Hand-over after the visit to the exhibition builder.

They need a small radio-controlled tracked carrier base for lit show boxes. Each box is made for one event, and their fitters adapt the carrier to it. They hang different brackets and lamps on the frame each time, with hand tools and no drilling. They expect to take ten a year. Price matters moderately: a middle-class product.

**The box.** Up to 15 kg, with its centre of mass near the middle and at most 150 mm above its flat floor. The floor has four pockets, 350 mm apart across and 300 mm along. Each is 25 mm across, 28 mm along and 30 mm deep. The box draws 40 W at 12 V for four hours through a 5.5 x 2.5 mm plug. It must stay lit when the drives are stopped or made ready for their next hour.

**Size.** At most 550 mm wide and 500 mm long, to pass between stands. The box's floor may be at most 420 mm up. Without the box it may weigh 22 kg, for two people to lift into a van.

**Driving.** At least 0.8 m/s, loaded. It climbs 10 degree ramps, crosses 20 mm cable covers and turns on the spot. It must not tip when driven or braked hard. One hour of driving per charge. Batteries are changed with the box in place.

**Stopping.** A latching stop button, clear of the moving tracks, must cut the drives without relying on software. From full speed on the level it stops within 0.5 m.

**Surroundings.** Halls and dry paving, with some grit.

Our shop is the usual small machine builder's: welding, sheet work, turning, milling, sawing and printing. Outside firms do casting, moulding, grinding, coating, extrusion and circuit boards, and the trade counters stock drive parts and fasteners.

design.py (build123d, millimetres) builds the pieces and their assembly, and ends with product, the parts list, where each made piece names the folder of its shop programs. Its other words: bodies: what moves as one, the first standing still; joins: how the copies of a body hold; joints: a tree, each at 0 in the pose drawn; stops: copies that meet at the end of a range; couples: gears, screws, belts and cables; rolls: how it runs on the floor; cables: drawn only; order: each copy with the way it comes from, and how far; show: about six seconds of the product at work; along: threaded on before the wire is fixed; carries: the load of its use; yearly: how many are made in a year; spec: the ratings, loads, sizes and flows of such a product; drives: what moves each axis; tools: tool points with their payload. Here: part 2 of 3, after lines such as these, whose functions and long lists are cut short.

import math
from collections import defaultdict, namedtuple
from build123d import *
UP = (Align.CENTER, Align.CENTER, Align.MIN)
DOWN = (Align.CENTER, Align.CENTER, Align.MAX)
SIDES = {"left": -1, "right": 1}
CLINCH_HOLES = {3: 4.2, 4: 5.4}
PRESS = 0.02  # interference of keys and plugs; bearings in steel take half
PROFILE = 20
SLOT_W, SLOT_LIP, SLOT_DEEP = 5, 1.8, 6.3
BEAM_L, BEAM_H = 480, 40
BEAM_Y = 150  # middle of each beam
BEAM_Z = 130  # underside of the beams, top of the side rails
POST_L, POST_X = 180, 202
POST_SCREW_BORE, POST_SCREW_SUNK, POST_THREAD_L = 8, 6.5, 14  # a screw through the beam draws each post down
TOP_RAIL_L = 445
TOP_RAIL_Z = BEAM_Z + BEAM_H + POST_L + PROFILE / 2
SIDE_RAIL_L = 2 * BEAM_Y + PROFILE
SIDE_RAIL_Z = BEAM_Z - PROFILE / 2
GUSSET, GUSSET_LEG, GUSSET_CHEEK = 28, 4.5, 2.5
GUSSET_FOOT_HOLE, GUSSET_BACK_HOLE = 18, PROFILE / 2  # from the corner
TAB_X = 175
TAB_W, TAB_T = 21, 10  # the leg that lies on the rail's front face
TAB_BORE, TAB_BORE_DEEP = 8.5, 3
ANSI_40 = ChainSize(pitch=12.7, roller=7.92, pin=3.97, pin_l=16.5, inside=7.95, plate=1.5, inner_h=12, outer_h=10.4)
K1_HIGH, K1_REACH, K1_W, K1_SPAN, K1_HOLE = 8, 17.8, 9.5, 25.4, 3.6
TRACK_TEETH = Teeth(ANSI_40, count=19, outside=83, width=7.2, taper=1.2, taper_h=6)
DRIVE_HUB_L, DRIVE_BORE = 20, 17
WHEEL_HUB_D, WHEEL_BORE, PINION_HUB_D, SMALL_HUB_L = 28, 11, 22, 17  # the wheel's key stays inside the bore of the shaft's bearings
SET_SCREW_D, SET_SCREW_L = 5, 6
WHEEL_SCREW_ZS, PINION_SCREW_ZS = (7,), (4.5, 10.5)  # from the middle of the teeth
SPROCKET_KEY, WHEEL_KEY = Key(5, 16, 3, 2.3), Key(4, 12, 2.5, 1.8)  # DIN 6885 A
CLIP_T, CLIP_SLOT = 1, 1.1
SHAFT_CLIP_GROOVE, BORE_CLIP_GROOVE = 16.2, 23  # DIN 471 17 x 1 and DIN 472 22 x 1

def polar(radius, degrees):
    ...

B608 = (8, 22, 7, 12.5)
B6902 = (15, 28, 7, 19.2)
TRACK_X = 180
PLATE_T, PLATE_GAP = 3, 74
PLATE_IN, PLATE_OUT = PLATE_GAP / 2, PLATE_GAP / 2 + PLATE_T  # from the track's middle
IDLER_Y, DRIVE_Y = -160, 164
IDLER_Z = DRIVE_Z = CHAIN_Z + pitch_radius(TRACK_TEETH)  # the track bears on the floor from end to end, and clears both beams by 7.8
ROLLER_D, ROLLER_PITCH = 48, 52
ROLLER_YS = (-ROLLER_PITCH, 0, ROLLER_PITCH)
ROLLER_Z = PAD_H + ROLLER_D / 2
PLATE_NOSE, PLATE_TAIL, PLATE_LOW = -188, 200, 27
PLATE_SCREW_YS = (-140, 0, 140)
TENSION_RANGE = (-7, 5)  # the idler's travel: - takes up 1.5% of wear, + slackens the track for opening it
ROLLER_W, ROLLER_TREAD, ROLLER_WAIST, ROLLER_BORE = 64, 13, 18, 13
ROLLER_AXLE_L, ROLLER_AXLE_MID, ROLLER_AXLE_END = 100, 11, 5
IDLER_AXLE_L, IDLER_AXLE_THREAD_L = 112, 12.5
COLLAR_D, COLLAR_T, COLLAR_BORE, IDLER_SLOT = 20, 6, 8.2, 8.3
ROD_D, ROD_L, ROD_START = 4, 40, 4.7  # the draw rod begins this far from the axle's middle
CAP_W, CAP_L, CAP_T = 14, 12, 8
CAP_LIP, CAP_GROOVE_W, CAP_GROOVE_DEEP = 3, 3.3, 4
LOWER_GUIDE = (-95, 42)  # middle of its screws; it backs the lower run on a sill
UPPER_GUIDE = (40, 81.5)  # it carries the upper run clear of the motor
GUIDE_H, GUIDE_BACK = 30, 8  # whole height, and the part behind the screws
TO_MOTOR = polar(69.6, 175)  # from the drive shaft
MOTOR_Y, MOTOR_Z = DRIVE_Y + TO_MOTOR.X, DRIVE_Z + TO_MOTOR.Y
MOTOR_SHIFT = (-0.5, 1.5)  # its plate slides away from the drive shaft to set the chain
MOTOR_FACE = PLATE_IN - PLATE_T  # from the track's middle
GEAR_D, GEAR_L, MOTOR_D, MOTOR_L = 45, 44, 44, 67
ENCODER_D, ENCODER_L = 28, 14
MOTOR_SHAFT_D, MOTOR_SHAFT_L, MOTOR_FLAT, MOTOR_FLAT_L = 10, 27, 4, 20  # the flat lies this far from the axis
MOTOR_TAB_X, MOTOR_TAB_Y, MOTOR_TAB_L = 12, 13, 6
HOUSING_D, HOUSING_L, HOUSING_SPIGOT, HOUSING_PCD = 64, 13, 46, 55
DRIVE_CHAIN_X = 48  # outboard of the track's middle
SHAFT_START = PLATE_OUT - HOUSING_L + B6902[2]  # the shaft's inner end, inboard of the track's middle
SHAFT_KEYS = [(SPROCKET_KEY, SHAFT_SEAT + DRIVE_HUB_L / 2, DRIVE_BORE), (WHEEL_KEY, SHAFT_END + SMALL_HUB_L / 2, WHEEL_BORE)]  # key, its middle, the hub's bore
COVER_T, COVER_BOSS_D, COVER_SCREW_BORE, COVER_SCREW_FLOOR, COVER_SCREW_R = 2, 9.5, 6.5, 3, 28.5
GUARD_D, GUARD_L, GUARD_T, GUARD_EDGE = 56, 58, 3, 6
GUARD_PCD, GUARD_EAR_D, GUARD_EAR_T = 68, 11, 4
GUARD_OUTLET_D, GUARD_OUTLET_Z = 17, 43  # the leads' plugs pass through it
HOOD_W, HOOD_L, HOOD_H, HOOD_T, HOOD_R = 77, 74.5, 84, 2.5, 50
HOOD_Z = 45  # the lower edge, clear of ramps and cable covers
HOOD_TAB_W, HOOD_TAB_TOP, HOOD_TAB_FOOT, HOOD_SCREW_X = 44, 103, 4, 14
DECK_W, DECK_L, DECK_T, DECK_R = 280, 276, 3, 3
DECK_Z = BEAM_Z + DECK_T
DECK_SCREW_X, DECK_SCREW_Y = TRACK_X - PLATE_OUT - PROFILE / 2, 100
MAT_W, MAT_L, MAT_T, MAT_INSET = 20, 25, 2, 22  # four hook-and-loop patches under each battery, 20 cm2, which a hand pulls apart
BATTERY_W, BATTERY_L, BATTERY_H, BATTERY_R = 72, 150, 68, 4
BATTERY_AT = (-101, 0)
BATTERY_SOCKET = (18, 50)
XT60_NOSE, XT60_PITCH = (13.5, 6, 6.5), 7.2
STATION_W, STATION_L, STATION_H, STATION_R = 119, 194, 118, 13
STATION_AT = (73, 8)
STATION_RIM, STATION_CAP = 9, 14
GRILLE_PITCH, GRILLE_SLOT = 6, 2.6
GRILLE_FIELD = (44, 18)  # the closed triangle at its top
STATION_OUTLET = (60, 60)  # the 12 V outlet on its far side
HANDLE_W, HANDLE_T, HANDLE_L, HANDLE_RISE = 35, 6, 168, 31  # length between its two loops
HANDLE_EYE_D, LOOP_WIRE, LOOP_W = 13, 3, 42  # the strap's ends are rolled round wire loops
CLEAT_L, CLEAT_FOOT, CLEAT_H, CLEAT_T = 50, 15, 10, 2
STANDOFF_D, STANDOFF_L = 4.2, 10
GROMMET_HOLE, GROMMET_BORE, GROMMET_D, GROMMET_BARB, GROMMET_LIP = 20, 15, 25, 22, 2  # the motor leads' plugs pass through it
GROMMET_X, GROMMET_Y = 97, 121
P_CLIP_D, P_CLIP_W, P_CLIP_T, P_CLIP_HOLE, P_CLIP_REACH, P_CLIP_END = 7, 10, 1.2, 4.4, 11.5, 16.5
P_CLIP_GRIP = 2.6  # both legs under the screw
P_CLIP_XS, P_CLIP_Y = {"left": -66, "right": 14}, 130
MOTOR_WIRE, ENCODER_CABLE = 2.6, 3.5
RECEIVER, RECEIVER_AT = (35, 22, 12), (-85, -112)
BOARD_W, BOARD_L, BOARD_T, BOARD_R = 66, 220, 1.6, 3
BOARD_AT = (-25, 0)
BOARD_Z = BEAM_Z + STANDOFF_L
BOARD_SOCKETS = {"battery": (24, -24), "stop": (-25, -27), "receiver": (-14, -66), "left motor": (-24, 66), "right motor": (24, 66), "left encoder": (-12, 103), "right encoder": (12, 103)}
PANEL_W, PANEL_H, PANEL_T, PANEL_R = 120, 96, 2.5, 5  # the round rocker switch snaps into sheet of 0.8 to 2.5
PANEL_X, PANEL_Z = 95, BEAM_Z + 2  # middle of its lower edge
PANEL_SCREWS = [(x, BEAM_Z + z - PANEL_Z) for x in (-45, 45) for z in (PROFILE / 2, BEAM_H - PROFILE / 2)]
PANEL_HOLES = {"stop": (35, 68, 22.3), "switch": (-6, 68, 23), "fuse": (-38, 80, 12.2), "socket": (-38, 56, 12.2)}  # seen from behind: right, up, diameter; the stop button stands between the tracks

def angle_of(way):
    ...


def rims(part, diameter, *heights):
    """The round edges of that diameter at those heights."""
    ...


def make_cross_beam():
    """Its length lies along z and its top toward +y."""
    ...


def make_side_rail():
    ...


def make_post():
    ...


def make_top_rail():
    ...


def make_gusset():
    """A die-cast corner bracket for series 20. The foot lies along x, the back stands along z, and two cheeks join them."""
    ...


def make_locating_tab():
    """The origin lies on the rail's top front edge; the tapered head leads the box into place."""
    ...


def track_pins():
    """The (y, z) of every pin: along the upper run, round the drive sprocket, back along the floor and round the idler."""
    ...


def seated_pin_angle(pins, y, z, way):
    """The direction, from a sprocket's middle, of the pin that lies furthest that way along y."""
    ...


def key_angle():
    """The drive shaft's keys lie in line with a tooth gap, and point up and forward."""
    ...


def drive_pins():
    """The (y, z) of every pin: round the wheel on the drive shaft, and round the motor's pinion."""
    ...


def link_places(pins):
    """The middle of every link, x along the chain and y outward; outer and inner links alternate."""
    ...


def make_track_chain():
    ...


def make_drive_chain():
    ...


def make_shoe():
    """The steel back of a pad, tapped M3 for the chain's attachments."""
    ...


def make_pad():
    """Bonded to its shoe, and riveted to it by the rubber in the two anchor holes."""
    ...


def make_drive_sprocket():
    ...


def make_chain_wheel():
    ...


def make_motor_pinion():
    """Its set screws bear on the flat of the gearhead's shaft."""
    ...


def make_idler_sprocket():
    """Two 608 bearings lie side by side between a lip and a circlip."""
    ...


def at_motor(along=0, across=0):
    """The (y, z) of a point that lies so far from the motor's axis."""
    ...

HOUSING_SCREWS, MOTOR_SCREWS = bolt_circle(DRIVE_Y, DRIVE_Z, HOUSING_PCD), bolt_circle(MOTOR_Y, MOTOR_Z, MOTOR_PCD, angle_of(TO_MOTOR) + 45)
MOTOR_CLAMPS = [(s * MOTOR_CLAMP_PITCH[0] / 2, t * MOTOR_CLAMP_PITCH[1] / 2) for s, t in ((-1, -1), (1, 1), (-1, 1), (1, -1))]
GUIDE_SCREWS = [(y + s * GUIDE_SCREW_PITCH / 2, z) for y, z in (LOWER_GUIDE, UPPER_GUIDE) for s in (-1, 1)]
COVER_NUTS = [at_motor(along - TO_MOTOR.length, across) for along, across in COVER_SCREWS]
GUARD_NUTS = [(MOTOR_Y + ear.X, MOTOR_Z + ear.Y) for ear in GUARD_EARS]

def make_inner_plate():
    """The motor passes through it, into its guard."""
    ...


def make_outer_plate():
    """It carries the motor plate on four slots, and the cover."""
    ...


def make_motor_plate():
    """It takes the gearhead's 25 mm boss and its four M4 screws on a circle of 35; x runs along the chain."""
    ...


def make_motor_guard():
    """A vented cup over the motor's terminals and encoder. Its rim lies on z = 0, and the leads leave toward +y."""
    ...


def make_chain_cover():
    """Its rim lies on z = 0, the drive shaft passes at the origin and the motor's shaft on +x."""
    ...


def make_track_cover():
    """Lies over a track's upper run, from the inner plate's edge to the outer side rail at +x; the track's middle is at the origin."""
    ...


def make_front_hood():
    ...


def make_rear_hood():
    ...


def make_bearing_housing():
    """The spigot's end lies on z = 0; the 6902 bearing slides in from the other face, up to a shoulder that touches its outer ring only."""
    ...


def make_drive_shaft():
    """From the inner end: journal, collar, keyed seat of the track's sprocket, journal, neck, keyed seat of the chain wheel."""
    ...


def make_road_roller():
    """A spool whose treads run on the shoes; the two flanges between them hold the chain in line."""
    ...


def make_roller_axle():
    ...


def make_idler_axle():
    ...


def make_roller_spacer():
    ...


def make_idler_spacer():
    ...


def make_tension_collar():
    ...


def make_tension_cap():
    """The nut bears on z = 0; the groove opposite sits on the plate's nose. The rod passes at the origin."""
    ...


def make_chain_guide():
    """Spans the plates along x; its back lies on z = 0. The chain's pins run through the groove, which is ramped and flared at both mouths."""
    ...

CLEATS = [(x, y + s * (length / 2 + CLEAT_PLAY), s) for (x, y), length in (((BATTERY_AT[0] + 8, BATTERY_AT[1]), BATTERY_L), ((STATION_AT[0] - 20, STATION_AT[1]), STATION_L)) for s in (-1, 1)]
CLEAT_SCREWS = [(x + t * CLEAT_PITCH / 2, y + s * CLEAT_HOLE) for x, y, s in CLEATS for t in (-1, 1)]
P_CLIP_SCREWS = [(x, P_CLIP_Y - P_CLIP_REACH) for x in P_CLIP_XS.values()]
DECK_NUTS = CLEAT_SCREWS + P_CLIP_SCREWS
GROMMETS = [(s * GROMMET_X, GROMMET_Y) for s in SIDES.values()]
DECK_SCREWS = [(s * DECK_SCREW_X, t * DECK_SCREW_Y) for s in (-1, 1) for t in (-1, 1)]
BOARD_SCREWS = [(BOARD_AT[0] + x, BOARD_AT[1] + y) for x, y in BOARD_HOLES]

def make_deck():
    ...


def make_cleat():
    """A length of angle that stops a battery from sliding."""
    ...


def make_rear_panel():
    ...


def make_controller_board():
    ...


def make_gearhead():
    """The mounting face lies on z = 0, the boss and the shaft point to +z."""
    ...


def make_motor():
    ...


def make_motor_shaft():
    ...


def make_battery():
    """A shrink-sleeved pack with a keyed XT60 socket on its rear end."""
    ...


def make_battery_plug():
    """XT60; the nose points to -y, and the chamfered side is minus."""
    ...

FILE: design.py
def make_power_station():
    """A rounded case with a slanting grille in each end cap; display and outlets face +x."""
    face = (STATION_W - 2 * STATION_RIM, STATION_H - 2 * STATION_RIM)
    with BuildSketch() as grille:
        with Locations(Location((0, 0), 48)), GridLocations(0, GRILLE_PITCH, 1, 21):
            Rectangle(2 * STATION_W, GRILLE_SLOT)
        RectangleRounded(face[0] - 6, face[1] - 6, 5, mode=Mode.INTERSECT)
        with Locations((0, face[1] / 2 - 3)):
            Polygon((-GRILLE_FIELD[0] / 2, 0), (0, -GRILLE_FIELD[1]), (GRILLE_FIELD[0] / 2, 0), align=None, mode=Mode.SUBTRACT)
    with BuildPart() as station:
        with BuildSketch(Plane.XZ):
            RectangleRounded(STATION_W, STATION_H, STATION_R, align=(Align.CENTER, Align.MIN))
        extrude(amount=STATION_L / 2, both=True)
        fillet(station.edges().group_by(Axis.Y)[0] + station.edges().group_by(Axis.Y)[-1], 5)
        for s in (-1, 1):
            end = Plane((0, s * STATION_L / 2, STATION_H / 2), (-s, 0, 0), (0, s, 0))
            with BuildSketch(end):
                RectangleRounded(face[0] + 5, face[1] + 5, STATION_R - 2.5)
            extrude(amount=-1.5, taper=59, mode=Mode.SUBTRACT)  # a bevelled frame
            with BuildSketch(end):
                add(grille.sketch)
            extrude(amount=-4, mode=Mode.SUBTRACT)
            with BuildSketch(end.offset(-STATION_CAP)):
                RectangleRounded(STATION_W + 2, STATION_H + 2, STATION_R)
                RectangleRounded(STATION_W - 1.2, STATION_H - 1.2, STATION_R - 0.6, mode=Mode.SUBTRACT)
            extrude(amount=0.8, mode=Mode.SUBTRACT)  # the end cap's seam
        side = Plane.YZ.offset(STATION_W / 2)
        with BuildSketch(side):
            with Locations((0, 82)):
                RectangleRounded(56, 24, 3)  # display
            with Locations((-56, 50)):
                RectangleRounded(30, 34, 5)  # mains outlet
            with Locations((0, 40)), GridLocations(20, 0, 3, 1):
                Rectangle(13, 6)  # USB outlets
        extrude(amount=-2, mode=Mode.SUBTRACT)
        with BuildSketch(side):
            with Locations(STATION_OUTLET):
                Circle(5.5 / 2)
        extrude(amount=-10, mode=Mode.SUBTRACT)
    return station.part


def make_station_handle():
    """An arched strap with a rolled eye at each end."""
    end, high = HANDLE_L / 2, HANDLE_EYE_D / 2
    with BuildPart() as handle:
        with BuildSketch(Plane.YZ) as side:
            SlotArc(Edge.make_three_point_arc((-end, high), (0, HANDLE_RISE + HANDLE_T / 2), (end, high)), HANDLE_T)
            with Locations((-end, high), (end, high)):
                Circle(HANDLE_EYE_D / 2)
            fillet([v for v in side.vertices() if abs(v.X) < end and v.Y > high + 0.1 or abs(v.X) < end - 1], HANDLE_T / 2)
        extrude(amount=HANDLE_W / 2, both=True)
        fillet(handle.edges().group_by(Axis.X)[0] + handle.edges().group_by(Axis.X)[-1], 1.5)
        with Locations(*[Location((0, s * end, high), (0, 90, 0)) for s in (-1, 1)]):
            Hole(LOOP_WIRE / 2)
    return handle.part


def make_handle_loop():
    """A wire staple that stands on the case."""
    half, high = LOOP_W / 2, HANDLE_EYE_D / 2
    with BuildPart() as loop:
        with BuildLine(Plane.XZ) as path:
            FilletPolyline((-half, 0), (-half, high), (half, high), (half, 0), radius=LOOP_WIRE)
        with BuildSketch():
            with Locations((-half, 0)):
                Circle(LOOP_WIRE / 2)
        sweep(path=path.line)
    return loop.part


def make_outlet_plug():
    """A 5.5 mm barrel plug; the barrel points to -z."""
    with BuildPart() as plug:
        Cylinder(5, 20, align=UP)
        chamfer(plug.edges().group_by(Axis.Z)[-1], 2)
        Cylinder((5.5 + PRESS) / 2, 9.5, align=DOWN)
    return plug.part


def make_battery_mat():
    with BuildPart() as mat:
        with BuildSketch():
            RectangleRounded(MAT_W, MAT_L, 4)
        extrude(amount=MAT_T)
    return mat.part


def make_receiver():
    with BuildPart() as receiver:
        Box(*RECEIVER, align=UP)
        fillet(receiver.edges().filter_by(Axis.Z), 2)
        with Locations((RECEIVER[0] / 2 - 7, 0, RECEIVER[2])):
            Box(11, 6, 3, align=UP)  # four-way socket
    return receiver.part


# Panel parts: the panel's outer face lies on z = 0, and their terminals point to -z.


def make_stop_body():
    with BuildPart() as body:
        Cylinder(29.5 / 2, 11, align=UP)
        fillet(body.edges().group_by(Axis.Z)[-1], 1.2)
        Cylinder(22 / 2, 13, align=DOWN)
        with Locations((0, 0, 11)):
            Cylinder(9.15, 6, align=DOWN, mode=Mode.SUBTRACT)  # the head's stem slides here
    return body.part


def make_stop_head():
    with BuildPart() as head:
        with Locations((0, 0, 20)):
            Cylinder(40 / 2, 19, align=UP)
            fillet(head.edges().group_by(Axis.Z)[-1], 9.5)
            fillet(head.edges().group_by(Axis.Z)[0], 1.5)
            Cylinder(9, 10, align=DOWN)
    return head.part


def make_stop_nut():
    with BuildPart() as nut:
        with Locations((0, 0, -PANEL_T)):
            Cylinder(29 / 2, 6, align=DOWN)
            with PolarLocations(29 / 2, 12):
                Cylinder(1.5, 6, align=DOWN, mode=Mode.SUBTRACT)
        Hole(22 / 2)
    return nut.part


def make_stop_contacts():
    with BuildPart() as contacts:
        with Locations((0, 0, -13)):
            Box(29.5, 29.5, 6, align=DOWN)
            fillet(contacts.edges().filter_by(Axis.Z), 2)
            Box(38, 9.7, 34, align=DOWN)
        with Locations((0, 0, -39)), GridLocations(38, 0, 2, 1):
            Box(12, 4.5, 4.5, mode=Mode.SUBTRACT)  # wire entries
        with Locations((0, 0, -47)), GridLocations(28, 0, 2, 1):
            Cylinder(3.2, 1, align=UP, mode=Mode.SUBTRACT)  # terminal screws
    return contacts.part


def make_switch_body():
    radius = PANEL_HOLES["switch"][2] / 2 - 0.15
    with BuildPart() as body:
        Cylinder(13, 2.2, align=UP)
        fillet(body.edges().group_by(Axis.Z)[-1], 1.1)
        Cylinder(radius, 17, align=DOWN)
        with BuildSketch(Plane.XZ):
            Polygon((radius - 1, -PANEL_T), (radius - 1, -16), (radius - 0.2, -16), (radius + 0.7, -PANEL_T), align=None)
            mirror(about=Plane.YZ)
        extrude(amount=2.5, both=True)  # sprung wings, which snap behind the panel
        Sphere(9.8, mode=Mode.SUBTRACT)
        with Locations((0, 0, -17)), GridLocations(0, 7, 1, 2):
            Box(6.3, 0.8, 8, align=DOWN)
    return body.part


def make_switch_rocker():
    with BuildPart() as rocker:
        Sphere(9.6)
        with Locations(Location((0, 0, 0), (10, 0, 0))):
            Box(20, 20, 8, mode=Mode.INTERSECT)
    return rocker.part


def make_fuse_holder():
    """For a 6.3 x 32 fuse, behind a screw cap."""
    with BuildPart() as holder:
        Cylinder(8, 3, align=UP)
        Cylinder(6.5, 12, align=UP)
        chamfer(holder.edges().group_by(Axis.Z)[-1], 1)
        Cylinder(12 / 2, 12, align=DOWN)
        Cylinder(4.6, 34, align=DOWN)
        with Locations((0, 0, -34)):
            Box(4.8, 0.8, 6, align=DOWN)
        with Locations((-4.8, 0, -16)):
            Box(1, 4, 10, align=DOWN)
    return holder.part


def make_box_socket():
    with BuildPart() as socket:
        Cylinder(12 / 2, 14, align=DOWN)
        Cylinder(6.9, 2, align=UP)
        chamfer(socket.edges().group_by(Axis.Z)[-1], 0.5)
        with Locations((0, 0, 2)):
            Cylinder(3.15, 10, align=DOWN, mode=Mode.SUBTRACT)
            with Locations((0, 0, -1)):
                Cylinder(1.25, 9, align=DOWN)
        with Locations((0, 0, -14), (0, -4, -14)):
            Box(2.2, 0.4, 4.5, align=DOWN)
    return socket.part


# ---------------------------------------------------------------- standard parts


def cap_screw(d, length, head, key):
    """ISO 4762"""
    with BuildPart() as screw:
        Cylinder(head / 2, d, align=UP)
        Cylinder(d / 2, length, align=DOWN)
        chamfer(rims(screw, head, d) + rims(screw, d, -length), 0.1 * d)
        with BuildSketch(Plane.XY.offset(d)):
            RegularPolygon(key / 2, 6, major_radius=False)
        extrude(amount=-0.55 * d, mode=Mode.SUBTRACT)
    return screw.part


def button_screw(d, length):
    """ISO 7380"""
    head, high, key = 1.9 * d, 0.55 * d, {3: 2, 4: 2.5}[d]
    with BuildPart() as screw:
        with BuildSketch(Plane.XZ):
            with BuildLine():
                Polyline((0.4 * d, high), (0, high), (0, -length), (0.4 * d, -length), (d / 2, 0.1 * d - length), (d / 2, 0), (head / 2, 0), (head / 2, 0.15 * high))
                RadiusArc((head / 2, 0.15 * high), (0.4 * d, high), -1.2 * d)
            make_face()
        revolve(axis=Axis.Z)
        with BuildSketch(Plane.XY.offset(high)):
            RegularPolygon(key / 2, 6, major_radius=False)
        extrude(amount=-0.6 * high, mode=Mode.SUBTRACT)
    return screw.part


def stud(d, length, key=0):
    """Threaded rod, or with a key size a set screw to ISO 4026."""
    with BuildPart() as screw:
        Cylinder(d / 2, length, align=DOWN)
        chamfer(screw.edges().group_by(Axis.Z)[0], 0.12 * d)
        if key:
            with BuildSketch():
                RegularPolygon(key / 2, 6, major_radius=False)
            extrude(amount=-0.45 * d, mode=Mode.SUBTRACT)
    return screw.part


def hex_nut(d, flats, high, insert=0):
    """With an insert, a lock nut to ISO 10511."""
    with BuildPart() as nut:
        Cylinder(flats * 0.577, high, align=UP)
        chamfer(nut.edges().filter_by(GeomType.CIRCLE), 0.07 * flats)
        with BuildSketch():
            RegularPolygon(flats / 2, 6, major_radius=False)
        extrude(amount=high, mode=Mode.INTERSECT)
        if insert:
            Cylinder(0.47 * flats, high + insert, align=UP)
            fillet(nut.edges().group_by(Axis.Z)[-1], 0.4 * insert)
        Hole(d / 2)
    return nut.part


def ring(bore, outside, width, edge=0):
    """A washer, a standoff or a bearing's ring."""
    with BuildPart() as part:
        Cylinder(outside / 2, width, align=UP)
        if edge:
            chamfer(part.edges().filter_by(GeomType.CIRCLE), edge)
        Hole(bore / 2)
    return part.part


def make_panel_nut():
    with BuildPart() as nut:
        with BuildSketch(Plane.XY.offset(-PANEL_T)):
            RegularPolygon(14 / 2, 6, major_radius=False)
            Circle(12 / 2, mode=Mode.SUBTRACT)
        extrude(amount=-4)
    return nut.part


def clinch_nut(d, outside, high):
    with BuildPart() as nut:
        Cylinder(outside / 2, high, align=UP)
        Cylinder(CLINCH_HOLES[d] / 2, 0.9, align=DOWN)
        Hole(d / 2)
    return nut.part


def make_slot_nut():
    """The shoulders bear under the slot's lips on z = 0; a sprung ball holds it in place."""
    half = [(2.7, -3.7), (4, -2.4), (4, 0), (2.4, 0), (2.4, 0.8)]
    with BuildPart() as nut:
        with BuildSketch(Plane.YZ.offset(-4)):
            Polygon(*half, *[(-y, z) for y, z in half[::-1]], align=None)
        extrude(amount=11.5)
        with Locations((5.9, 0, 1 + SLOT_LIP - SLOT_DEEP)):
            Sphere(1)
        Hole(4 / 2)
    return nut.part


def parallel_key(size):
    with BuildPart() as key:
        with BuildSketch():
            SlotOverall(size.length, size.width)
        extrude(amount=size.width)
        chamfer(key.edges().group_by(Axis.Z)[0] + key.edges().group_by(Axis.Z)[-1], 0.3)
    return key.part


def make_shaft_circlip():
    inner = SHAFT_CLIP_GROOVE / 2
    with BuildPart() as clip:
        with BuildSketch():
            with Locations((0, 0.45)):
                Circle(inner + 1.85)
            with Locations((0, -inner)):
                RectangleRounded(10, 7, 1)  # lugs
            Circle(inner, mode=Mode.SUBTRACT)
            Rectangle(3.3, 2 * inner, align=(Align.CENTER, Align.MAX), mode=Mode.SUBTRACT)
            with Locations((-3.3, -9.6), (3.3, -9.6)):
                Circle(0.85, mode=Mode.SUBTRACT)
        extrude(amount=CLIP_T)
    return clip.part


def make_bore_circlip():
    outer = BORE_CLIP_GROOVE / 2
    with BuildPart() as clip:
        with BuildSketch():
            Circle(outer)
            with Locations((0, -0.5)):
                Circle(outer - 2, mode=Mode.SUBTRACT)
            with Locations((-4.5, -8.2), (4.5, -8.2)):
                Circle(2)  # lugs
                Circle(1, mode=Mode.SUBTRACT)
            Rectangle(5, 2 * outer, align=(Align.CENTER, Align.MAX), mode=Mode.SUBTRACT)
        extrude(amount=CLIP_T)
    return clip.part


def make_grommet():
    """The deck's top lies on z = 0; the tapered lip is pushed through from above."""
    with BuildPart() as grommet:
        Cylinder(GROMMET_D / 2, GROMMET_LIP, align=UP)
        Cylinder(GROMMET_HOLE / 2, DECK_T, align=DOWN)
        with Locations((0, 0, -DECK_T)):
            Cone(GROMMET_HOLE / 2 - 1, GROMMET_BARB / 2, 1.5 * GROMMET_LIP, align=DOWN)
        Hole(GROMMET_BORE / 2)
        fillet(grommet.edges().group_by(Axis.Z)[-1], 0.6 * GROMMET_LIP)
    return grommet.part


def make_cable_clip():
    """A P-clip, drawn shut. The leads run along y, and the screw stands at +x."""
    loop, bend = (P_CLIP_D + P_CLIP_T) / 2, 1 + P_CLIP_T / 2
    middle, upper = loop + P_CLIP_T / 2, P_CLIP_GRIP - P_CLIP_T / 2
    fall = math.degrees(math.asin((middle - upper - bend) / (loop + bend)))
    knee = polar(loop + bend, fall).X
    with BuildPart() as clip:
        with BuildLine(Plane.XZ) as path:
            Line((P_CLIP_END, P_CLIP_T / 2), (0, P_CLIP_T / 2))
            CenterArc((0, middle), loop, -90, -270 - fall)
            CenterArc((knee, upper + bend), bend, 180 - fall, 90 + fall)
            Line((knee, upper), (P_CLIP_END, upper))
        with BuildSketch(Plane(origin=(P_CLIP_END, 0, P_CLIP_T / 2), x_dir=(0, 1, 0), z_dir=(-1, 0, 0))):
            Rectangle(P_CLIP_W, P_CLIP_T)
        sweep(path=path.line)
        with Locations((P_CLIP_REACH, 0)):
            Hole(P_CLIP_HOLE / 2)
        fillet(clip.edges().filter_by(Axis.Z).group_by(Axis.X)[-1], 0.4 * P_CLIP_W)
    return clip.part


# ---------------------------------------------------------------- where every copy goes, and in which order

X, Y, Z = Vector(1, 0, 0), Vector(0, 1, 0), Vector(0, 0, 1)
PLACES = defaultdict(list)
BODIES = defaultdict(list, {"chassis": []})
JOINS, JOINTS, STOPS, COUPLES, DRIVES = [], [], [], [], []


def at(origin, z_dir=Z, x_dir=None):
    """A place with the piece's z along z_dir."""
    return Plane(origin=tuple(origin), x_dir=x_dir or (Y if abs(Vector(z_dir).X) > 0.9 else X), z_dir=z_dir).location


def place(piece, *places, body="chassis"):
    """Enters copies of a piece, and gives their names."""
    names = [f"{piece}-{len(PLACES[piece]) + k + 1}" for k in range(len(places))]
    PLACES[piece] += places
    BODIES[body] += names
    return names


def put(names, way=None, travel=30):
    return {"put": names, "from": [round(v, 4) for v in way], "travel": travel} if way else {"put": names}


def guide_in(names, *moves):
    """A way in of several straight moves, listed from the place outward."""
    return {"put": names, "path": [[round(v, 3) for v in move] for move in moves]}


def group(name, steps, *moves):
    return [{"group": name, "steps": steps}, guide_in([f"@{name}"], *moves) if moves else put([f"@{name}"])]


def join(how, names, other):
    JOINS.extend([name, other[k % len(other)], how] for k, name in enumerate(names))


def slot_nuts(faces, outward, along):
    """Slot nuts under these points of a profile's face."""
    return place("Slot nut", *[at(Vector(p) - outward * SLOT_LIP, outward, along) for p in faces])


def bearing(size, where, inner_body, outer_body):
    return place(f"Bearing {size} inner ring", where, body=inner_body) + place(f"Bearing {size} outer ring", where, body=outer_body)


def gusset_at(corner, foot, back):
    """A gusset whose foot and back point these ways from the corner: its name, its two screws, and the points of the profiles under them."""
    on_foot, on_back = corner + foot * GUSSET_FOOT_HOLE, corner + back * GUSSET_BACK_HOLE
    screws = place("Screw M4x10", at(on_foot + back * GUSSET_LEG, back), at(on_back + foot * GUSSET_LEG, foot))
    return place("Gusset", at(corner, back, foot)), screws[:1], screws[1:], on_foot, on_back


def track(side, middle):
    """The chain with its pads."""
    frame = at(middle, X)
    chain = place("Track chain", frame)
    facing = defaultdict(lambda: ([], [], []))
    for link in link_places(track_pins())[::2]:
        seat = frame * link * at((0, K1_HIGH, 0), Y, Z)
        shoes, pads, screws = facing[tuple(round(v, 4) for v in Plane(seat).z_dir)]
        shoes += place("Shoe", seat)
        pads += place("Pad", seat)
        screws += place("Screw M3x5", *[seat * at((s * K1_SPAN / 2, 0, -ANSI_40.plate), -Z) for s in (-1, 1)])
        join("overmould", pads[-1:], shoes[-1:])
    steps = [put(chain)]
    for way, (shoes, pads, screws) in facing.items():  # shoe and pad come out of the mould as one, and are listed in turn
        steps += [put(shoes, Vector(way), 10), put(pads, Vector(way), 10), guide_in(screws, Vector(way) * -20, X * 60)]
    # The open track is laid round the wheels, and closed with a rivet link while the inner plate is still off
    return chain, [{"group": f"{side} track", "steps": steps}, {"put": [f"@{side} track"], "in_place": "wound"}]


def on_plate(piece, face, way, places, body="chassis"):
    """Screws or nuts on a side plate's face, at these (y, z)."""
    return place(piece, *[at(face + Y * y + Z * z, way) for y, z in places], body=body)


def plate_with_rail(side, middle, way):
    """A plate with its clinch nuts, rail and bearing housing; the rail's top slot takes the nuts for the gussets and for the deck or the track cover."""
    outer = way.X == SIDES[side]
    plate = place("Outer plate" if outer else "Inner plate", at(middle + way * (PLATE_IN + PLATE_T / 2) - X * PLATE_T / 2, X))
    rail_at = middle + way * (PLATE_OUT + PROFILE / 2) + Z * SIDE_RAIL_Z
    rail = place("Side rail", at(rail_at, Y))
    tops = [s * (BEAM_Y - PROFILE / 2 - GUSSET_FOOT_HOLE) for s in (-1, 1)] + [-DECK_SCREW_Y, DECK_SCREW_Y]
    nuts = slot_nuts([rail_at - way * PROFILE / 2 + Y * y for y in PLATE_SCREW_YS], -way, Y) + slot_nuts([rail_at + Z * PROFILE / 2 + Y * y for y in tops], Z, Y)
    rail_screws = on_plate("Screw M4x8", middle + way * PLATE_IN, -way, [(y, SIDE_RAIL_Z) for y in PLATE_SCREW_YS])
    axis = middle + Y * DRIVE_Y + Z * DRIVE_Z
    housing = place("Bearing housing", at(axis + way * PLATE_OUT, -way))
    housing_screws = on_plate("Screw M4x12", middle + way * PLATE_OUT, way, HOUSING_SCREWS)
    clinch = on_plate("Clinch nut M3" if outer else "Clinch nut M4", middle + way * PLATE_IN, -way, COVER_NUTS if outer else GUARD_NUTS)
    join("press", clinch, plate)
    steps = [put(plate), put(clinch, -way, 10), *group(f"{side} {'outer' if outer else 'inner'} rail", [put(rail), put(nuts, Y, SIDE_RAIL_L)], way * 30)]
    return plate, [*steps, put(rail_screws, -way), put(housing, -way), put(housing_screws, way)]


def turned(degrees):
    """A direction in the plane of the plates, from +y over the top."""
    way = polar(1, degrees)
    return Y * way.X + Z * way.Y


def drive_shaft(side, middle, out):
    """The shaft with its bearings. Gives the track's sprocket, the steps that slide it into the outer housing, and the step for the chain wheel's key."""
    axis, body, key_way = middle + Y * DRIVE_Y + Z * DRIVE_Z, f"{side} sprocket", turned(key_angle())
    along = lambda u: at(axis + out * u, out, key_way)
    shaft = place("Drive shaft", along(-SHAFT_START), body=body)
    keys = [place(f"Key {key.width}x{key.length}", at(axis + out * (z - SHAFT_START) + key_way * (bore / 2 - key.in_shaft), key_way, out), body=body) for key, z, bore in SHAFT_KEYS]
    sprocket = place("Drive sprocket", along(0), body=body)
    clip = place("Shaft circlip", along(DRIVE_HUB_L - TRACK_TEETH.width / 2), body=body)
    rings = [bearing(6902, at(axis + way * (PLATE_OUT - HOUSING_L), way), body, "chassis") for way in (-out, out)]
    join("press", keys[0] + keys[1] + [inner for inner, _ in rings], shaft)
    join("snap", clip, shaft)
    JOINTS.append({"name": f"{side} drive", "type": "hinge", "on": "chassis", "moves": body, "at": list(axis), "axis": [1, 0, 0]})
    steps = [put(shaft), put(keys[0], key_way, 10), put(sprocket, out, 80), put(clip, out, 60), put(rings[0], -out), put(rings[1], out, 50)]
    return sprocket, group(f"{side} drive", steps, -out * 160), put(keys[1], key_way, 10)


def motor_drive(side, middle, out, plate):
    """Gearmotor, chain stage, cover and guard. Gives the steps on the open outer plate, and those on the closed module."""
    face, axis, mount, rotor = middle + out * PLATE_OUT, middle + Y * MOTOR_Y + Z * MOTOR_Z, f"{side} motor mount", f"{side} motor shaft"
    away, flat_way, key_way = turned(angle_of(TO_MOTOR)), turned(seated_pin_angle(drive_pins(), MOTOR_Y, MOTOR_Z, -1)), turned(key_angle())
    clocked = lambda way: at(axis + out * MOTOR_FACE, out, way)
    motor = place("Gearhead", clocked(away), body=mount) + place("Motor", clocked(Y * out.X), body=mount) + place("Motor shaft", clocked(flat_way), body=rotor)
    motor_plate = place("Motor plate", clocked(away), body=mount)
    motor_screws = on_plate("Screw M4x10", middle + out * PLATE_IN, out, MOTOR_SCREWS, body=mount)
    clamps = on_plate("Screw M4x8", face, out, [at_motor(*p) for p in MOTOR_CLAMPS], body=mount)
    pinion_at, wheel_at = axis + out * DRIVE_CHAIN_X, middle + out * DRIVE_CHAIN_X + Y * DRIVE_Y + Z * DRIVE_Z
    pinion = place("Motor pinion", at(pinion_at, out, flat_way), body=rotor)
    pinion_screws = place("Set screw", *[at(pinion_at + out * z + flat_way * (MOTOR_FLAT + SET_SCREW_L), flat_way) for z in PINION_SCREW_ZS], body=rotor)
    wheel = place("Chain wheel", at(wheel_at, out, key_way), body=f"{side} sprocket")
    key_top = WHEEL_BORE / 2 - WHEEL_KEY.in_shaft + WHEEL_KEY.width
    wheel_screws = place("Set screw", *[at(wheel_at + out * z + key_way * (key_top + SET_SCREW_L), key_way) for z in WHEEL_SCREW_ZS], body=f"{side} sprocket")
    chain = place("Drive chain", at(middle + out * DRIVE_CHAIN_X, X))
    cover = place("Chain cover", at(face + Y * DRIVE_Y + Z * DRIVE_Z, out, away))
    cover_screws = on_plate("Screw M3x8", face + out * COVER_SCREW_FLOOR, out, COVER_NUTS)
    guard = place("Motor guard", at(axis - out * PLATE_OUT, -out, -Y * out.X))
    guard_screws = on_plate("Screw M4x10", middle - out * (PLATE_OUT + GUARD_EAR_T), -out, GUARD_NUTS)
    # The four clamp screws are eased before this slide moves; they have no joints of their own
    JOINTS.append({"name": f"{side} chain tension", "type": "slide", "on": "chassis", "moves": mount, "at": list(axis), "axis": list(away), "range": list(MOTOR_SHIFT), "holds_by": clamps[:1] + plate})
    STOPS.extend({"joint": f"{side} chain tension", "at": end, "between": clamps[:1] + plate} for end in MOTOR_SHIFT)
    JOINTS.append({"name": f"{side} motor", "type": "hinge", "on": mount, "moves": rotor, "at": list(axis), "axis": [1, 0, 0]})
    COUPLES.append({"follows": f"{side} motor", "drive": f"{side} drive", "between": pinion + wheel, "belt": chain[0]})
    DRIVES.append({"joint": f"{side} drive", "by": [motor[0], motor[2]], "rated": 2.4, "peak": 5.5, "speed": 1320})  # 19:1 in the gearhead, 21:15 in the chain
    first = [*group(f"{side} gearmotor", [put(motor), put(motor_plate, out, 40), put(motor_screws, out)], -out * 60), put(clamps[:2], out)]
    # The drive chain is laid round both wheels and closed with its connecting link; then the motor is pulled against it and all four clamp screws are tightened
    last = [put(wheel, out), put(wheel_screws, key_way, 15), put(pinion, out), put(pinion_screws, flat_way, 15), {"put": chain, "in_place": "wound"}, put(clamps[2:], out)]
    return first, [*last, put(cover, out, 40), put(cover_screws, out, 40), put(guard, -out, 70), put(guard_screws, -out, 70)]


def road_roller(name, axis, out):
    """A roller on its axle. Gives the steps that stand it on the outer plate, and those that fasten its inner end."""
    roller = place("Road roller", at(axis, out), body=name)
    axle = place("Roller axle", at(axis, out))
    steps, ends = [put(roller), put(axle, out, ROLLER_AXLE_L)], []
    for way in (-out, out):
        rings = bearing(608, at(axis + way * (ROLLER_W / 2 - B608[2]), way), "chassis", name)
        join("press", rings[1:], roller)
        steps += [put(rings, way), put(place("Roller spacer", at(axis + way * ROLLER_W / 2, way)), way)]
        ends.append([put(place("Washer M5", at(axis + way * PLATE_OUT, way)), way), put(place("Lock nut M5", at(axis + way * (PLATE_OUT + 1), way)), way)])
    JOINTS.append({"name": name, "type": "hinge", "on": "chassis", "moves": name, "at": list(axis), "axis": [1, 0, 0]})
    return [*group(name, steps, -out * 160), *ends[1]], ends[0]


def idler(side, middle, out, plates):
    """The idler on its sliding axle. Gives the sprocket, the steps that stand it on the outer plate, and those that fit the inner tensioner."""
    axis, slide, wheel = middle + Y * IDLER_Y + Z * IDLER_Z, f"{side} idler axle", f"{side} idler"
    sprocket = place("Idler sprocket", at(axis, out, turned(seated_pin_angle(track_pins(), IDLER_Y, IDLER_Z, -1))), body=wheel)
    rings = [bearing(608, at(axis + out * u, out), slide, wheel) for u in (-B608[2], 0)]
    clip = place("Bore circlip", at(axis + out * B608[2], out), body=wheel)
    axle = place("Idler axle", at(axis, out), body=slide)
    join("press", [r[1] for r in rings], sprocket)
    join("snap", clip, sprocket)
    steps, tensioners, slack, collars = [put(sprocket), put(rings[0], out), put(rings[1], out), put(clip, out), put(axle, out, IDLER_AXLE_L)], [], {}, []
    for which, way in (("inner", -out), ("outer", out)):
        steps.append(put(place("Idler spacer", at(axis + way * PLATE_IN, -way), body=slide), way, 60))
        line = axis + way * (PLATE_OUT + COLLAR_T / 2)
        nose = line + Y * (PLATE_NOSE - IDLER_Y + CAP_GROOVE_DEEP - CAP_T)
        collar = place("Tension collar", at(line, way, -Y), body=slide)
        rod = place("Draw rod", at(line - Y * (ROD_START + ROD_L), -Y), body=slide)
        cap = place("Tension cap", at(nose, Y, Z * way.X))
        name = f"{side} {which} adjuster"
        nut = place("Lock nut M4", at(nose, -Y), body=name)
        axle_nut = place("Lock nut M8", at(axis + way * (PLATE_OUT + COLLAR_T), way), body=slide)
        turns = lambda travel: round(travel / 0.7 * 360 + 30)
        slack[name] = turns(TENSION_RANGE[1])
        collars += collar
        # Turned the other way, the nut stays on its cap and draws the idler forward; the slide's range holds that move
        JOINTS.append({"name": name, "type": "screw", "on": slide, "moves": name, "at": list(nose), "axis": [0, -1, 0], "pitch": 0.7, "range": [0, turns(ROD_START + ROD_L - (line - nose).Y)], "comes_out": True})
        tensioners.append([put(collar, way), put(rod, -Y), put(cap, -Y, 40), put(nut, -Y), put(axle_nut, way)])
    # The two axle nuts clamp this slide and are eased before it moves; they have no joints of their own
    JOINTS.insert(-2, {"name": f"{side} tension", "type": "slide", "on": "chassis", "moves": slide, "at": list(axis), "axis": [0, 1, 0], "range": list(TENSION_RANGE), "after": slack, "holds_by": [collars[1], plates[1]]})
    JOINTS.append({"name": wheel, "type": "hinge", "on": slide, "moves": wheel, "at": list(axis), "axis": [1, 0, 0]})
    STOPS.extend({"joint": f"{side} tension", "at": end, "between": [axle[0], plates[1]]} for end in TENSION_RANGE)
    return sprocket, [*group(wheel, steps, -out * 160), *tensioners[1]], tensioners[0]


def track_module(side):
    """Everything is fastened to the outer plate first; the track goes round it, and the inner plate closes the module."""
    out = X * SIDES[side]
    middle = out * TRACK_X
    sprocket, drive_steps, wheel_key = drive_shaft(side, middle, out)
    inner, inner_steps = plate_with_rail(side, middle, -out)
    outer, steps = plate_with_rail(side, middle, out)
    motor_steps, chain_steps = motor_drive(side, middle, out, outer)
    wheel, idler_steps, tensioner = idler(side, middle, out, inner + outer)
    rollers = [road_roller(f"{side} roller {k + 1}", middle + Y * y + Z * ROLLER_Z, out) for k, y in enumerate(ROLLER_YS)]
    guides = place("Chain guide", *[at(middle + Y * y + Z * z - way * GUIDE_BACK, way) for (y, z), way in ((LOWER_GUIDE, -Z), (UPPER_GUIDE, Z))])
    screws = [on_plate("Screw M4x12", middle + way * PLATE_OUT, way, GUIDE_SCREWS) for way in (-out, out)]
    chain, track_steps = track(side, middle)
    COUPLES.append({"follows": f"{side} idler", "drive": f"{side} drive", "between": wheel + sprocket, "belt": chain[0]})
    steps += [put(guides, -out), put(screws[1], out), *motor_steps, *[step for first, _ in rollers for step in first], *idler_steps, *drive_steps, *track_steps]
    steps += [*group(f"{side} inner plate", inner_steps, -out * 80), put(screws[0], -out), *[step for _, last in rollers for step in last]]
    return [*steps, *tensioner, wheel_key, *chain_steps]


def portal(name, s):
    """A cross beam on the side rails, and the posts and top rail on it. Gives the steps for the beam with its posts and hoods, and those for the top rail."""
    y, inward = Y * s * BEAM_Y, -Y * s
    beam_top, rail_under = y + Z * (BEAM_Z + BEAM_H), y + Z * (TOP_RAIL_Z - PROFILE / 2)
    rail_xs = [t * TRACK_X + u * (PLATE_OUT + PROFILE / 2) for t in (-1, 1) for u in (-1, 1)]
    low = [gusset_at(y + inward * PROFILE / 2 + X * x + Z * BEAM_Z, inward, Z) for x in rail_xs]
    feet = {(t, u): gusset_at(beam_top + X * (t * POST_X + u * PROFILE / 2), X * u, Z) for t in (-1, 1) for u in (-1, 1)}
    heads = {t: gusset_at(rail_under + X * t * (POST_X - PROFILE / 2), -X * t, -Z) for t in (-1, 1)}
    column = lambda gussets, k: [name for g in gussets for name in g[k]]

    beam = place("Cross beam", at(y + Z * (BEAM_Z + BEAM_H / 2), X))
    nuts = slot_nuts([g[4] for g in low], inward, X) + slot_nuts([g[3] for g in feet.values()], Z, X)
    if s > 0:
        nuts += slot_nuts([(PANEL_X - x, BEAM_Y + PROFILE / 2, PANEL_Z + z) for x, z in PANEL_SCREWS], Y, X)
    hood_seats = [y - inward * PROFILE / 2 + X * t * TRACK_X + Z * HOOD_Z for t in (-1, 1)]
    hood_holes = [seat + X * u * HOOD_SCREW_X + Z * (BEAM_Z + PROFILE / 2 - HOOD_Z) for seat in hood_seats for u in (-1, 1)]
    nuts += slot_nuts(hood_holes, -inward, X)
    hoods = place("Rear hood" if s > 0 else "Front hood", *[at(seat, Z, X * -s) for seat in hood_seats])
    hood_screws = place("Screw M4x8", *[at(p - inward * HOOD_T, -inward) for p in hood_holes])
    steps = [put(beam), put(nuts, X, BEAM_L)]
    for t in (-1, 1):
        post = place("Post", at(beam_top + X * t * POST_X + Z * POST_L / 2))
        nuts = [n for u in (-1, 1) for n in slot_nuts([feet[t, u][4]], X * u, Z)] + slot_nuts([heads[t][4]], -X * t, -Z)
        screw = place("Cap screw M4x45", at(y + X * t * POST_X + Z * (BEAM_Z + POST_SCREW_SUNK), -Z))
        steps += [put(post, Z), put(screw, -Z, 50), put(nuts, Z, POST_L)]
    steps += [put(column(feet.values(), 0), Z), *[put(g[2], X * u, 15) for (t, u), g in feet.items()], put(column(feet.values(), 1), Z)]
    beam_steps = [*group(f"{name} beam", steps, Z * 60), put(column(low, 0), Z), put(column(low, 2), inward, 15), put(column(low, 1), Z), put(hoods, -inward, 80), put(hood_screws, -inward)]

    rack = [put(column(heads.values(), 0), Z), *[guide_in(g[2], -X * t * 30, -inward * 40) for t, g in heads.items()]]

    rail = place("Top rail", at(y + Z * TOP_RAIL_Z, X))
    fronts = [y - Y * PROFILE / 2 + X * t * TAB_X + Z * TOP_RAIL_Z for t in (-1, 1)]
    nuts = slot_nuts([g[3] for g in heads.values()], -Z, X) + slot_nuts(fronts, -Y, X)
    tab_screws = place("Screw M4x12", *[at(p - Y * (TAB_T - TAB_BORE_DEEP), -Y) for p in fronts])
    if s < 0:
        spares = [y - Y * PROFILE / 2 + X * t * POST_X + Z * TOP_RAIL_Z for t in (-1, 1)]  # two spare nuts; set screws park them against the slot's floor
        nuts += slot_nuts(spares, -Y, X)
        tab_screws += place("Parking screw", *[at(p + Y * (SLOT_DEEP - 5), -Y) for p in spares])
    tabs = [n for piece, p in zip(("Black tab", "Pale tab")[::-s], fronts) for n in place(piece, at(p + Z * PROFILE / 2))]
    steps = [put(rail), put(nuts, X, TOP_RAIL_L), put(tabs, -Y), put(tab_screws, -Y)]
    rack += [*group(f"{name} top rail", steps, Z * 60), guide_in(column(heads.values(), 1), -Z * 40, -inward * 40)]
    return beam_steps, rack


def track_covers():
    covers = place("Track cover", *[at(X * s * TRACK_X + Z * BEAM_Z, Z, X * s) for s in SIDES.values()])
    screws = place("Screw M4x8", *[at((s * (TRACK_X + PLATE_OUT + PROFILE / 2), t * DECK_SCREW_Y, BEAM_Z + PANEL_T)) for s in SIDES.values() for t in (-1, 1)])
    return [put(covers, Z), put(screws, Z)]


def deck():
    plate = place("Deck", at(Z * BEAM_Z))
    clinch = place("Clinch nut M4", *[at((x, y, BEAM_Z), -Z) for x, y in DECK_NUTS])
    standoffs = place("Standoff", *[at((x, y, BEAM_Z)) for x, y in BOARD_SCREWS])
    grommets = place("Grommet", *[at((x, y, DECK_Z)) for x, y in GROMMETS])
    clips = place("Cable clip", *[at((x, P_CLIP_Y, DECK_Z), Z, -Y) for x in P_CLIP_XS.values()])
    clip_screws = place("Screw M4x8", *[at((x, y, DECK_Z + P_CLIP_GRIP)) for x, y in P_CLIP_SCREWS])
    cleats = place("Cleat", *[at((x, y, DECK_Z), Z, X * s) for x, y, s in CLEATS])
    cleat_screws = place("Screw M4x8", *[at((x, y, DECK_Z + CLEAT_T)) for x, y in CLEAT_SCREWS])
    board = place("Controller board", at((*BOARD_AT, BOARD_Z)))
    board_screws = place("Screw M3x6", *[at((x, y, BOARD_Z + BOARD_T)) for x, y in BOARD_SCREWS])
    units = ((BATTERY_AT, BATTERY_W, BATTERY_L), (STATION_AT, STATION_W, STATION_L))
    corners = [(x + s * (width / 2 - MAT_INSET), y + t * (length / 2 - MAT_INSET), DECK_Z) for (x, y), width, length in units for s in (-1, 1) for t in (-1, 1)]
    stuck = place("Battery mat", *map(at, corners)) + place("Receiver", at((*RECEIVER_AT, DECK_Z)))
    screws = place("Screw M4x8", *[at((x, y, DECK_Z)) for x, y in DECK_SCREWS])
    join("press", clinch + standoffs, plate)
    join("glue", stuck, plate)  # by their adhesive backs
    join("snap", grommets, plate)
    steps = [put(plate), put(clinch + standoffs, -Z, 15), put(grommets, Z), put(cleats + stuck + board, Z), put(cleat_screws + board_screws, Z)]
    # The motors' leads come up through the grommets with their plugs on, and the clips close over them
    return [*group("deck", steps, Z * 80), put(screws, Z), put(clips, Z), put(clip_screws, Z)]

def on_panel(hole, x=0, y=0, z=0):
    """A point of a panel part, in the robot's frame."""
    right, up, _ = PANEL_HOLES[hole]
    return Vector(PANEL_X - right - x, BEAM_Y + PROFILE / 2 + PANEL_T + z, PANEL_Z + up + y)


def rear_panel():
    foot = Vector(PANEL_X, BEAM_Y + PROFILE / 2, PANEL_Z)
    panel = place("Rear panel", at(foot, Y, -X))
    seat = {hole: at(on_panel(hole), Y, -X) for hole in PANEL_HOLES}
    stop = place("Stop body", seat["stop"]) + place("Stop head", seat["stop"], body="stop head")
    switch = place("Switch body", seat["switch"]) + place("Switch rocker", seat["switch"], body="switch rocker")
    fronts = place("Fuse holder", seat["fuse"]) + place("Box socket", seat["socket"])
    nuts = place("Stop nut", seat["stop"]) + place("Panel nut", seat["fuse"], seat["socket"])
    contacts = place("Stop contacts", seat["stop"])
    holes = [foot - X * x + Z * z + Y * PANEL_T for x, z in PANEL_SCREWS]
    screws = place("Screw M4x8", *[at(p, Y) for p in holes])
    join("snap", switch[:1], panel)
    JOINTS.append({"name": "stop button", "type": "slide", "on": "chassis", "moves": "stop head", "at": list(on_panel("stop")), "axis": [0, -1, 0], "range": [0, 5], "holds_by": stop})
    JOINTS.append({"name": "main switch", "type": "hinge", "on": "chassis", "moves": "switch rocker", "at": list(on_panel("switch")), "axis": [1, 0, 0], "range": [0, 20], "holds_by": switch})
    steps = [put(panel), put(stop, Y), put(switch, Y, 40), put(fronts, Y, 50), put(nuts, -Y, 50), put(contacts, -Y)]
    return [*group("rear panel", steps, Y * 70), put(screws, Y)]


BATTERY_PLUG = Vector(BATTERY_AT[0] + BATTERY_SOCKET[0], BATTERY_AT[1] + BATTERY_L / 2 + 7, DECK_Z + MAT_T + BATTERY_SOCKET[1])
OUTLET_PLUG = Vector(STATION_AT[0] + STATION_W / 2, STATION_AT[1] + STATION_OUTLET[0], DECK_Z + MAT_T + STATION_OUTLET[1])


def batteries():
    battery = place("Battery", at((*BATTERY_AT, DECK_Z + MAT_T)))
    top = Vector(*STATION_AT, DECK_Z + MAT_T + STATION_H)
    station = place("Power station", at(top - Z * STATION_H)) + place("Station handle", at(top)) + place("Handle loop", *[at(top + Y * s * HANDLE_L / 2) for s in (-1, 1)])
    plugs = place("Battery plug", at(BATTERY_PLUG)) + place("Outlet plug", at(OUTLET_PLUG, X))
    join("rests", battery * 4 + station[:1] * 4, [f"Battery mat-{k + 1}" for k in range(8)])  # they cling to the mats, whose two halves are drawn as one
    join("press", plugs, battery + station[:1])  # sprung contacts hold them, and they pull out by hand
    return [put(battery, Z, 40), put(station, Z, 40), put(plugs[:1], Y, 15), put(plugs[1:], X, 15)]


# Draw rods, set screws and all screws without a lock nut go in with threadlocker
ORDER = [*group("left module", track_module("left")), *group("right module", track_module("right"), X * 100)]
PORTALS = [portal("front", -1), portal("rear", 1)]
ORDER += [*PORTALS[0][0], *PORTALS[1][0], *track_covers(), *deck(), *rear_panel(), *PORTALS[0][1], *PORTALS[1][1], *batteries()]


def cable(d, colour, *points):
    """A lead through (point, direction) pairs; a third word names the body, if it isn't the chassis."""
    return {"d": d, "finish": f"{colour} rubber", "through": [[*(body or ["chassis"]), list(point), list(way)] for point, way, *body in points]}


def socket(name, x=0, y=0, z=0):
    """A point over one of the board's sockets."""
    return Vector(BOARD_AT[0] + BOARD_SOCKETS[name][0] + x, BOARD_AT[1] + BOARD_SOCKETS[name][1] + y, BOARD_Z + BOARD_T + z)


def motor_leads(side):
    """The gearmotor's own leads, which end in keyed plugs: from its rear end through guard, grommet and clip to the board."""
    s, mount = SIDES[side], f"{side} motor mount"
    inward, rear = -X * s, Vector(s * (TRACK_X + MOTOR_FACE - GEAR_L - MOTOR_L), MOTOR_Y, MOTOR_Z)
    outlet = Vector(s * (TRACK_X - PLATE_OUT - GUARD_OUTLET_Z), MOTOR_Y, MOTOR_Z + GUARD_D / 2)
    grommet, clip = Vector(s * GROMMET_X, GROMMET_Y, BEAM_Z + DECK_T / 2), Vector(P_CLIP_XS[side], P_CLIP_Y, DECK_Z + P_CLIP_T + P_CLIP_D / 2)

    def way_up(inboard, back, high):
        """A lead's own place in outlet, grommet and clip."""
        side_step = inward * inboard + Y * 2 * back
        held = [(clip + inward * u * P_CLIP_W / 2 + Y * back + Z * high, inward) for u in (-1, 1)]
        return [(outlet + side_step, Z), (grommet + side_step, Z), (grommet + inward * 13 + Y * (5 + back) + Z * (12 + high), inward), *held]

    leads = []
    for t, colour in ((1, "red"), (-1, "black")):
        tab, end = rear + inward * 4 + Vector(0, t * MOTOR_TAB_X, MOTOR_TAB_Y), socket(f"{side} motor", y=2.5 * t)
        rise = clip + inward * (16 + 2 * t) + Vector(0, t - 6, 22)
        over = (rise + end) / 2 + Z * (32 - 3 * t) + inward * (t - 4)
        leads.append(cable(MOTOR_WIRE, colour, (tab, Z - Y * t, mount), *way_up(-2, 1.4 * t, 1.6), (rise, Z), (over, -Y), (end + Z * 18, -Z), (end, -Z)))
    plug, end = rear + inward * (ENCODER_L - 3) + Z * (ENCODER_D / 2 + 5), socket(f"{side} encoder")
    rise = clip + inward * 24 + Vector(0, -4, 14)
    leads.append(cable(ENCODER_CABLE, "grey", (plug, Z, mount), *way_up(3, 0, -1.5), (rise, Z), ((rise + end) / 2 + Z * 19, -Y), (end + Z * 12, -Z), (end, -Z)))
    return leads


def battery_pole(s):
    """From a contact in the battery's socket, out through the plug."""
    return [(BATTERY_PLUG + Vector(s * XT60_PITCH / 2, y, 0), Y) for y in (-XT60_NOSE[1], 12)]


def into(name, x=0, y=0, high=14):
    """Straight down into one of the board's sockets."""
    return [(socket(name, x, y, high), -Z), (socket(name, x, y), -Z)]


RECEIVER_SOCKET = Vector(RECEIVER_AT[0] + RECEIVER[0] / 2 - 7, RECEIVER_AT[1], DECK_Z + RECEIVER[2] + 3)
CABLES = [
    cable(3.2, "red", *battery_pole(1), ((-55, 120, 194), X), ((40, 124, 211), X), (on_panel("fuse", z=-38), X)),
    cable(3.2, "red", (on_panel("fuse", x=-5, z=-25), X - Y - Z), ((132, 128, 202), -X), ((110, 126, 203), -X), (on_panel("switch", y=3.5, z=-24), Y)),
    cable(3.2, "red", (on_panel("switch", y=-3.5, z=-24), -Y), ((82, 121, 189), -X), ((10, 124, 191), -X), ((-22, 90, 202), -Y), ((-14, 20, 186), (0.2, -1, -0.3)), *into("battery", y=-XT60_PITCH / 2, high=22)),
    cable(3.2, "black", *battery_pole(-1), ((-60, 126, 188), X), ((-29, 98, 196), -Y), ((-20, 20, 180), (0.2, -1, -0.3)), *into("battery", y=XT60_PITCH / 2, high=18)),
    cable(1.6, "red", (on_panel("stop", 18, z=-39), -X), ((20, 112, 189), -X), ((-5, 109, 189), -X), ((-33, 75, 193), -Y), ((-42, 0, 178), -Y), *into("stop", 1.25)),
    cable(1.6, "red", (on_panel("stop", -18, z=-39), X), ((88, 113, 194), -Z), ((74, 110, 184), -X), ((-5, 107, 185), -X), ((-36, 72, 190), -Y), ((-45, 0, 175), -Y), *into("stop", -1.25)),
    *motor_leads("left"),
    *motor_leads("right"),
    *[cable(1.4, "white", (RECEIVER_SOCKET + X * x, Z), ((-55 + 3 * x, -88, high), X + Y), *into("receiver", x)) for x, high in ((-3.75, 165), (-1.25, 170), (1.25, 166), (3.75, 169))],
    cable(4, "black", (OUTLET_PLUG + X * 20, X), ((172, 88, 190), Y), ((153, 110, 187), -X), (on_panel("socket", y=-2, z=-18), Y)),
]

if __name__ == "__main__":
    copies = lambda piece, shape: [where * shape for where in PLACES[piece]]
    tab = make_locating_tab()
    assembly = Compound(children=[
        *copies("Cross beam", make_cross_beam()),  # Cross beam
        *copies("Side rail", make_side_rail()),  # Side rail
        *copies("Post", make_post()),  # Post
        *copies("Top rail", make_top_rail()),  # Top rail
        *copies("Gusset", make_gusset()),  # Gusset
        *copies("Black tab", tab),  # Black tab
        *copies("Pale tab", tab),  # Pale tab
        *copies("Inner plate", make_inner_plate()),  # Inner plate
        *copies("Outer plate", make_outer_plate()),  # Outer plate
        *copies("Chain cover", make_chain_cover()),  # Chain cover
        *copies("Track cover", make_track_cover()),  # Track cover
        *copies("Front hood", make_front_hood()),  # Front hood
        *copies("Rear hood", make_rear_hood()),  # Rear hood
        *copies("Motor plate", make_motor_plate()),  # Motor plate
        *copies("Motor guard", make_motor_guard()),  # Motor guard
        *copies("Bearing housing", make_bearing_housing()),  # Bearing housing
        *copies("Drive shaft", make_drive_shaft()),  # Drive shaft
        *copies("Drive sprocket", make_drive_sprocket()),  # Drive sprocket
        *copies("Chain wheel", make_chain_wheel()),  # Chain wheel
        *copies("Motor pinion", make_motor_pinion()),  # Motor pinion
        *copies("Idler sprocket", make_idler_sprocket()),  # Idler sprocket
        *copies("Idler axle", make_idler_axle()),  # Idler axle
        *copies("Idler spacer", make_idler_spacer()),  # Idler spacer
        *copies("Tension collar", make_tension_collar()),  # Tension collar
        *copies("Tension cap", make_tension_cap()),  # Tension cap
        *copies("Road roller", make_road_roller()),  # Road roller
        *copies("Roller axle", make_roller_axle()),  # Roller axle
        *copies("Roller spacer", make_roller_spacer()),  # Roller spacer
        *copies("Chain guide", make_chain_guide()),  # Chain guide
        *copies("Shoe", make_shoe()),  # Shoe
        *copies("Pad", make_pad()),  # Pad
        *copies("Deck", make_deck()),  # Deck
        *copies("Cleat", make_cleat()),  # Cleat
        *copies("Rear panel", make_rear_panel()),  # Rear panel
        *copies("Controller board", make_controller_board()),  # Controller board
        *copies("Track chain", make_track_chain()),  # Track chain
        *copies("Drive chain", make_drive_chain()),  # Drive chain
        *copies("Gearhead", make_gearhead()),  # Gearhead
        *copies("Motor", make_motor()),  # Motor
        *copies("Motor shaft", make_motor_shaft()),  # Motor shaft
        *copies("Battery", make_battery()),  # Battery
        *copies("Battery plug", make_battery_plug()),  # Battery plug
        *copies("Battery mat", make_battery_mat()),  # Battery mat
        *copies("Power station", make_power_station()),  # Power station
        *copies("Station handle", make_station_handle()),  # Station handle
        *copies("Handle loop", make_handle_loop()),  # Handle loop
        *copies("Outlet plug", make_outlet_plug()),  # Outlet plug
        *copies("Receiver", make_receiver()),  # Receiver
        *copies("Stop body", make_stop_body()),  # Stop body
        *copies("Stop head", make_stop_head()),  # Stop head
        *copies("Stop nut", make_stop_nut()),  # Stop nut
        *copies("Stop contacts", make_stop_contacts()),  # Stop contacts
        *copies("Switch body", make_switch_body()),  # Switch body
        *copies("Switch rocker", make_switch_rocker()),  # Switch rocker
        *copies("Fuse holder", make_fuse_holder()),  # Fuse holder
        *copies("Box socket", make_box_socket()),  # Box socket
        *copies("Panel nut", make_panel_nut()),  # Panel nut
        *copies("Grommet", make_grommet()),  # Grommet
        *copies("Cable clip", make_cable_clip()),  # Cable clip
        *copies("Bearing 608 inner ring", ring(B608[0], B608[3], B608[2])),  # Bearing 608 inner ring
        *copies("Bearing 608 outer ring", ring(B608[3] + 0.1, B608[1], B608[2], 0.3)),  # Bearing 608 outer ring
        *copies("Bearing 6902 inner ring", ring(B6902[0], B6902[3], B6902[2])),  # Bearing 6902 inner ring
        *copies("Bearing 6902 outer ring", ring(B6902[3] + 0.1, B6902[1], B6902[2], 0.3)),  # Bearing 6902 outer ring
        *copies("Key 5x16", parallel_key(SPROCKET_KEY)),  # Key 5x16
        *copies("Key 4x12", parallel_key(WHEEL_KEY)),  # Key 4x12
        *copies("Shaft circlip", make_shaft_circlip()),  # Shaft circlip
        *copies("Bore circlip", make_bore_circlip()),  # Bore circlip
        *copies("Draw rod", stud(ROD_D, ROD_L)),  # Draw rod
        *copies("Set screw", stud(SET_SCREW_D, SET_SCREW_L, 2.5)),  # Set screw
        *copies("Parking screw", stud(4, 5, 2)),  # Parking screw
        *copies("Slot nut", make_slot_nut()),  # Slot nut
        *copies("Clinch nut M3", clinch_nut(3, 6.3, 1.5)),  # Clinch nut M3
        *copies("Clinch nut M4", clinch_nut(4, 7.9, 2)),  # Clinch nut M4
        *copies("Standoff", ring(3, STANDOFF_D, STANDOFF_L)),  # Standoff
        *copies("Screw M3x5", button_screw(3, 5)),  # Screw M3x5
        *copies("Screw M3x6", button_screw(3, 6)),  # Screw M3x6
        *copies("Screw M3x8", button_screw(3, 8)),  # Screw M3x8
        *copies("Screw M4x8", button_screw(4, 8)),  # Screw M4x8
        *copies("Screw M4x10", button_screw(4, 10)),  # Screw M4x10
        *copies("Screw M4x12", button_screw(4, 12)),  # Screw M4x12
        *copies("Cap screw M4x45", cap_screw(4, 45, 7, 3)),  # Cap screw M4x45
        *copies("Lock nut M4", hex_nut(4, 7, 3.2, 1.8)),  # Lock nut M4
        *copies("Lock nut M5", hex_nut(5, 8, 4.7, 1.5)),  # Lock nut M5
        *copies("Lock nut M8", hex_nut(8, 13, 6.8, 2.4)),  # Lock nut M8
        *copies("Washer M5", ring(5.3, 10, 1)),  # Washer M5
    ])


def made(folder, material, finish, **more):
    return {"folder": folder, "material": material, "finish": finish, **more}


def bought(name, material, finish, grams, **more):
    return {"bought": name, "material": material, "finish": finish, "grams": grams, **more}


def thread(d, pitch, start, end, male=False):
    return {"male": male, "d": d, "pitch": pitch, "from": list(start), "to": list(end)}


def running(left, right):
    """The joints' values when the two tracks have run so many millimetres forward."""
    move = {"roll": (left + right) / 2}
    for side, way in zip(SIDES, (left, right)):
        move[f"{side} drive"] = round(way / (TRACK_TEETH.count * ANSI_40.pitch) * 360)
        move.update({f"{side} roller {k + 1}": round(math.degrees(2 * way / ROLLER_D)) for k in range(len(ROLLER_YS))})
    return move


GEARMOTOR = "planetary gear motor 45 mm, 19:1, 24 V, 310 rpm, 1.8 N m, 3.5 A, winding 1 ohm, encoder, leads with XT30 and XH plugs"
STATION = "portable power station 213 Wh, with its own battery management, 12 V 5 A outlet"
STOP = "latching mushroom emergency stop switch, 22 mm hole, 1 NC 10 A"
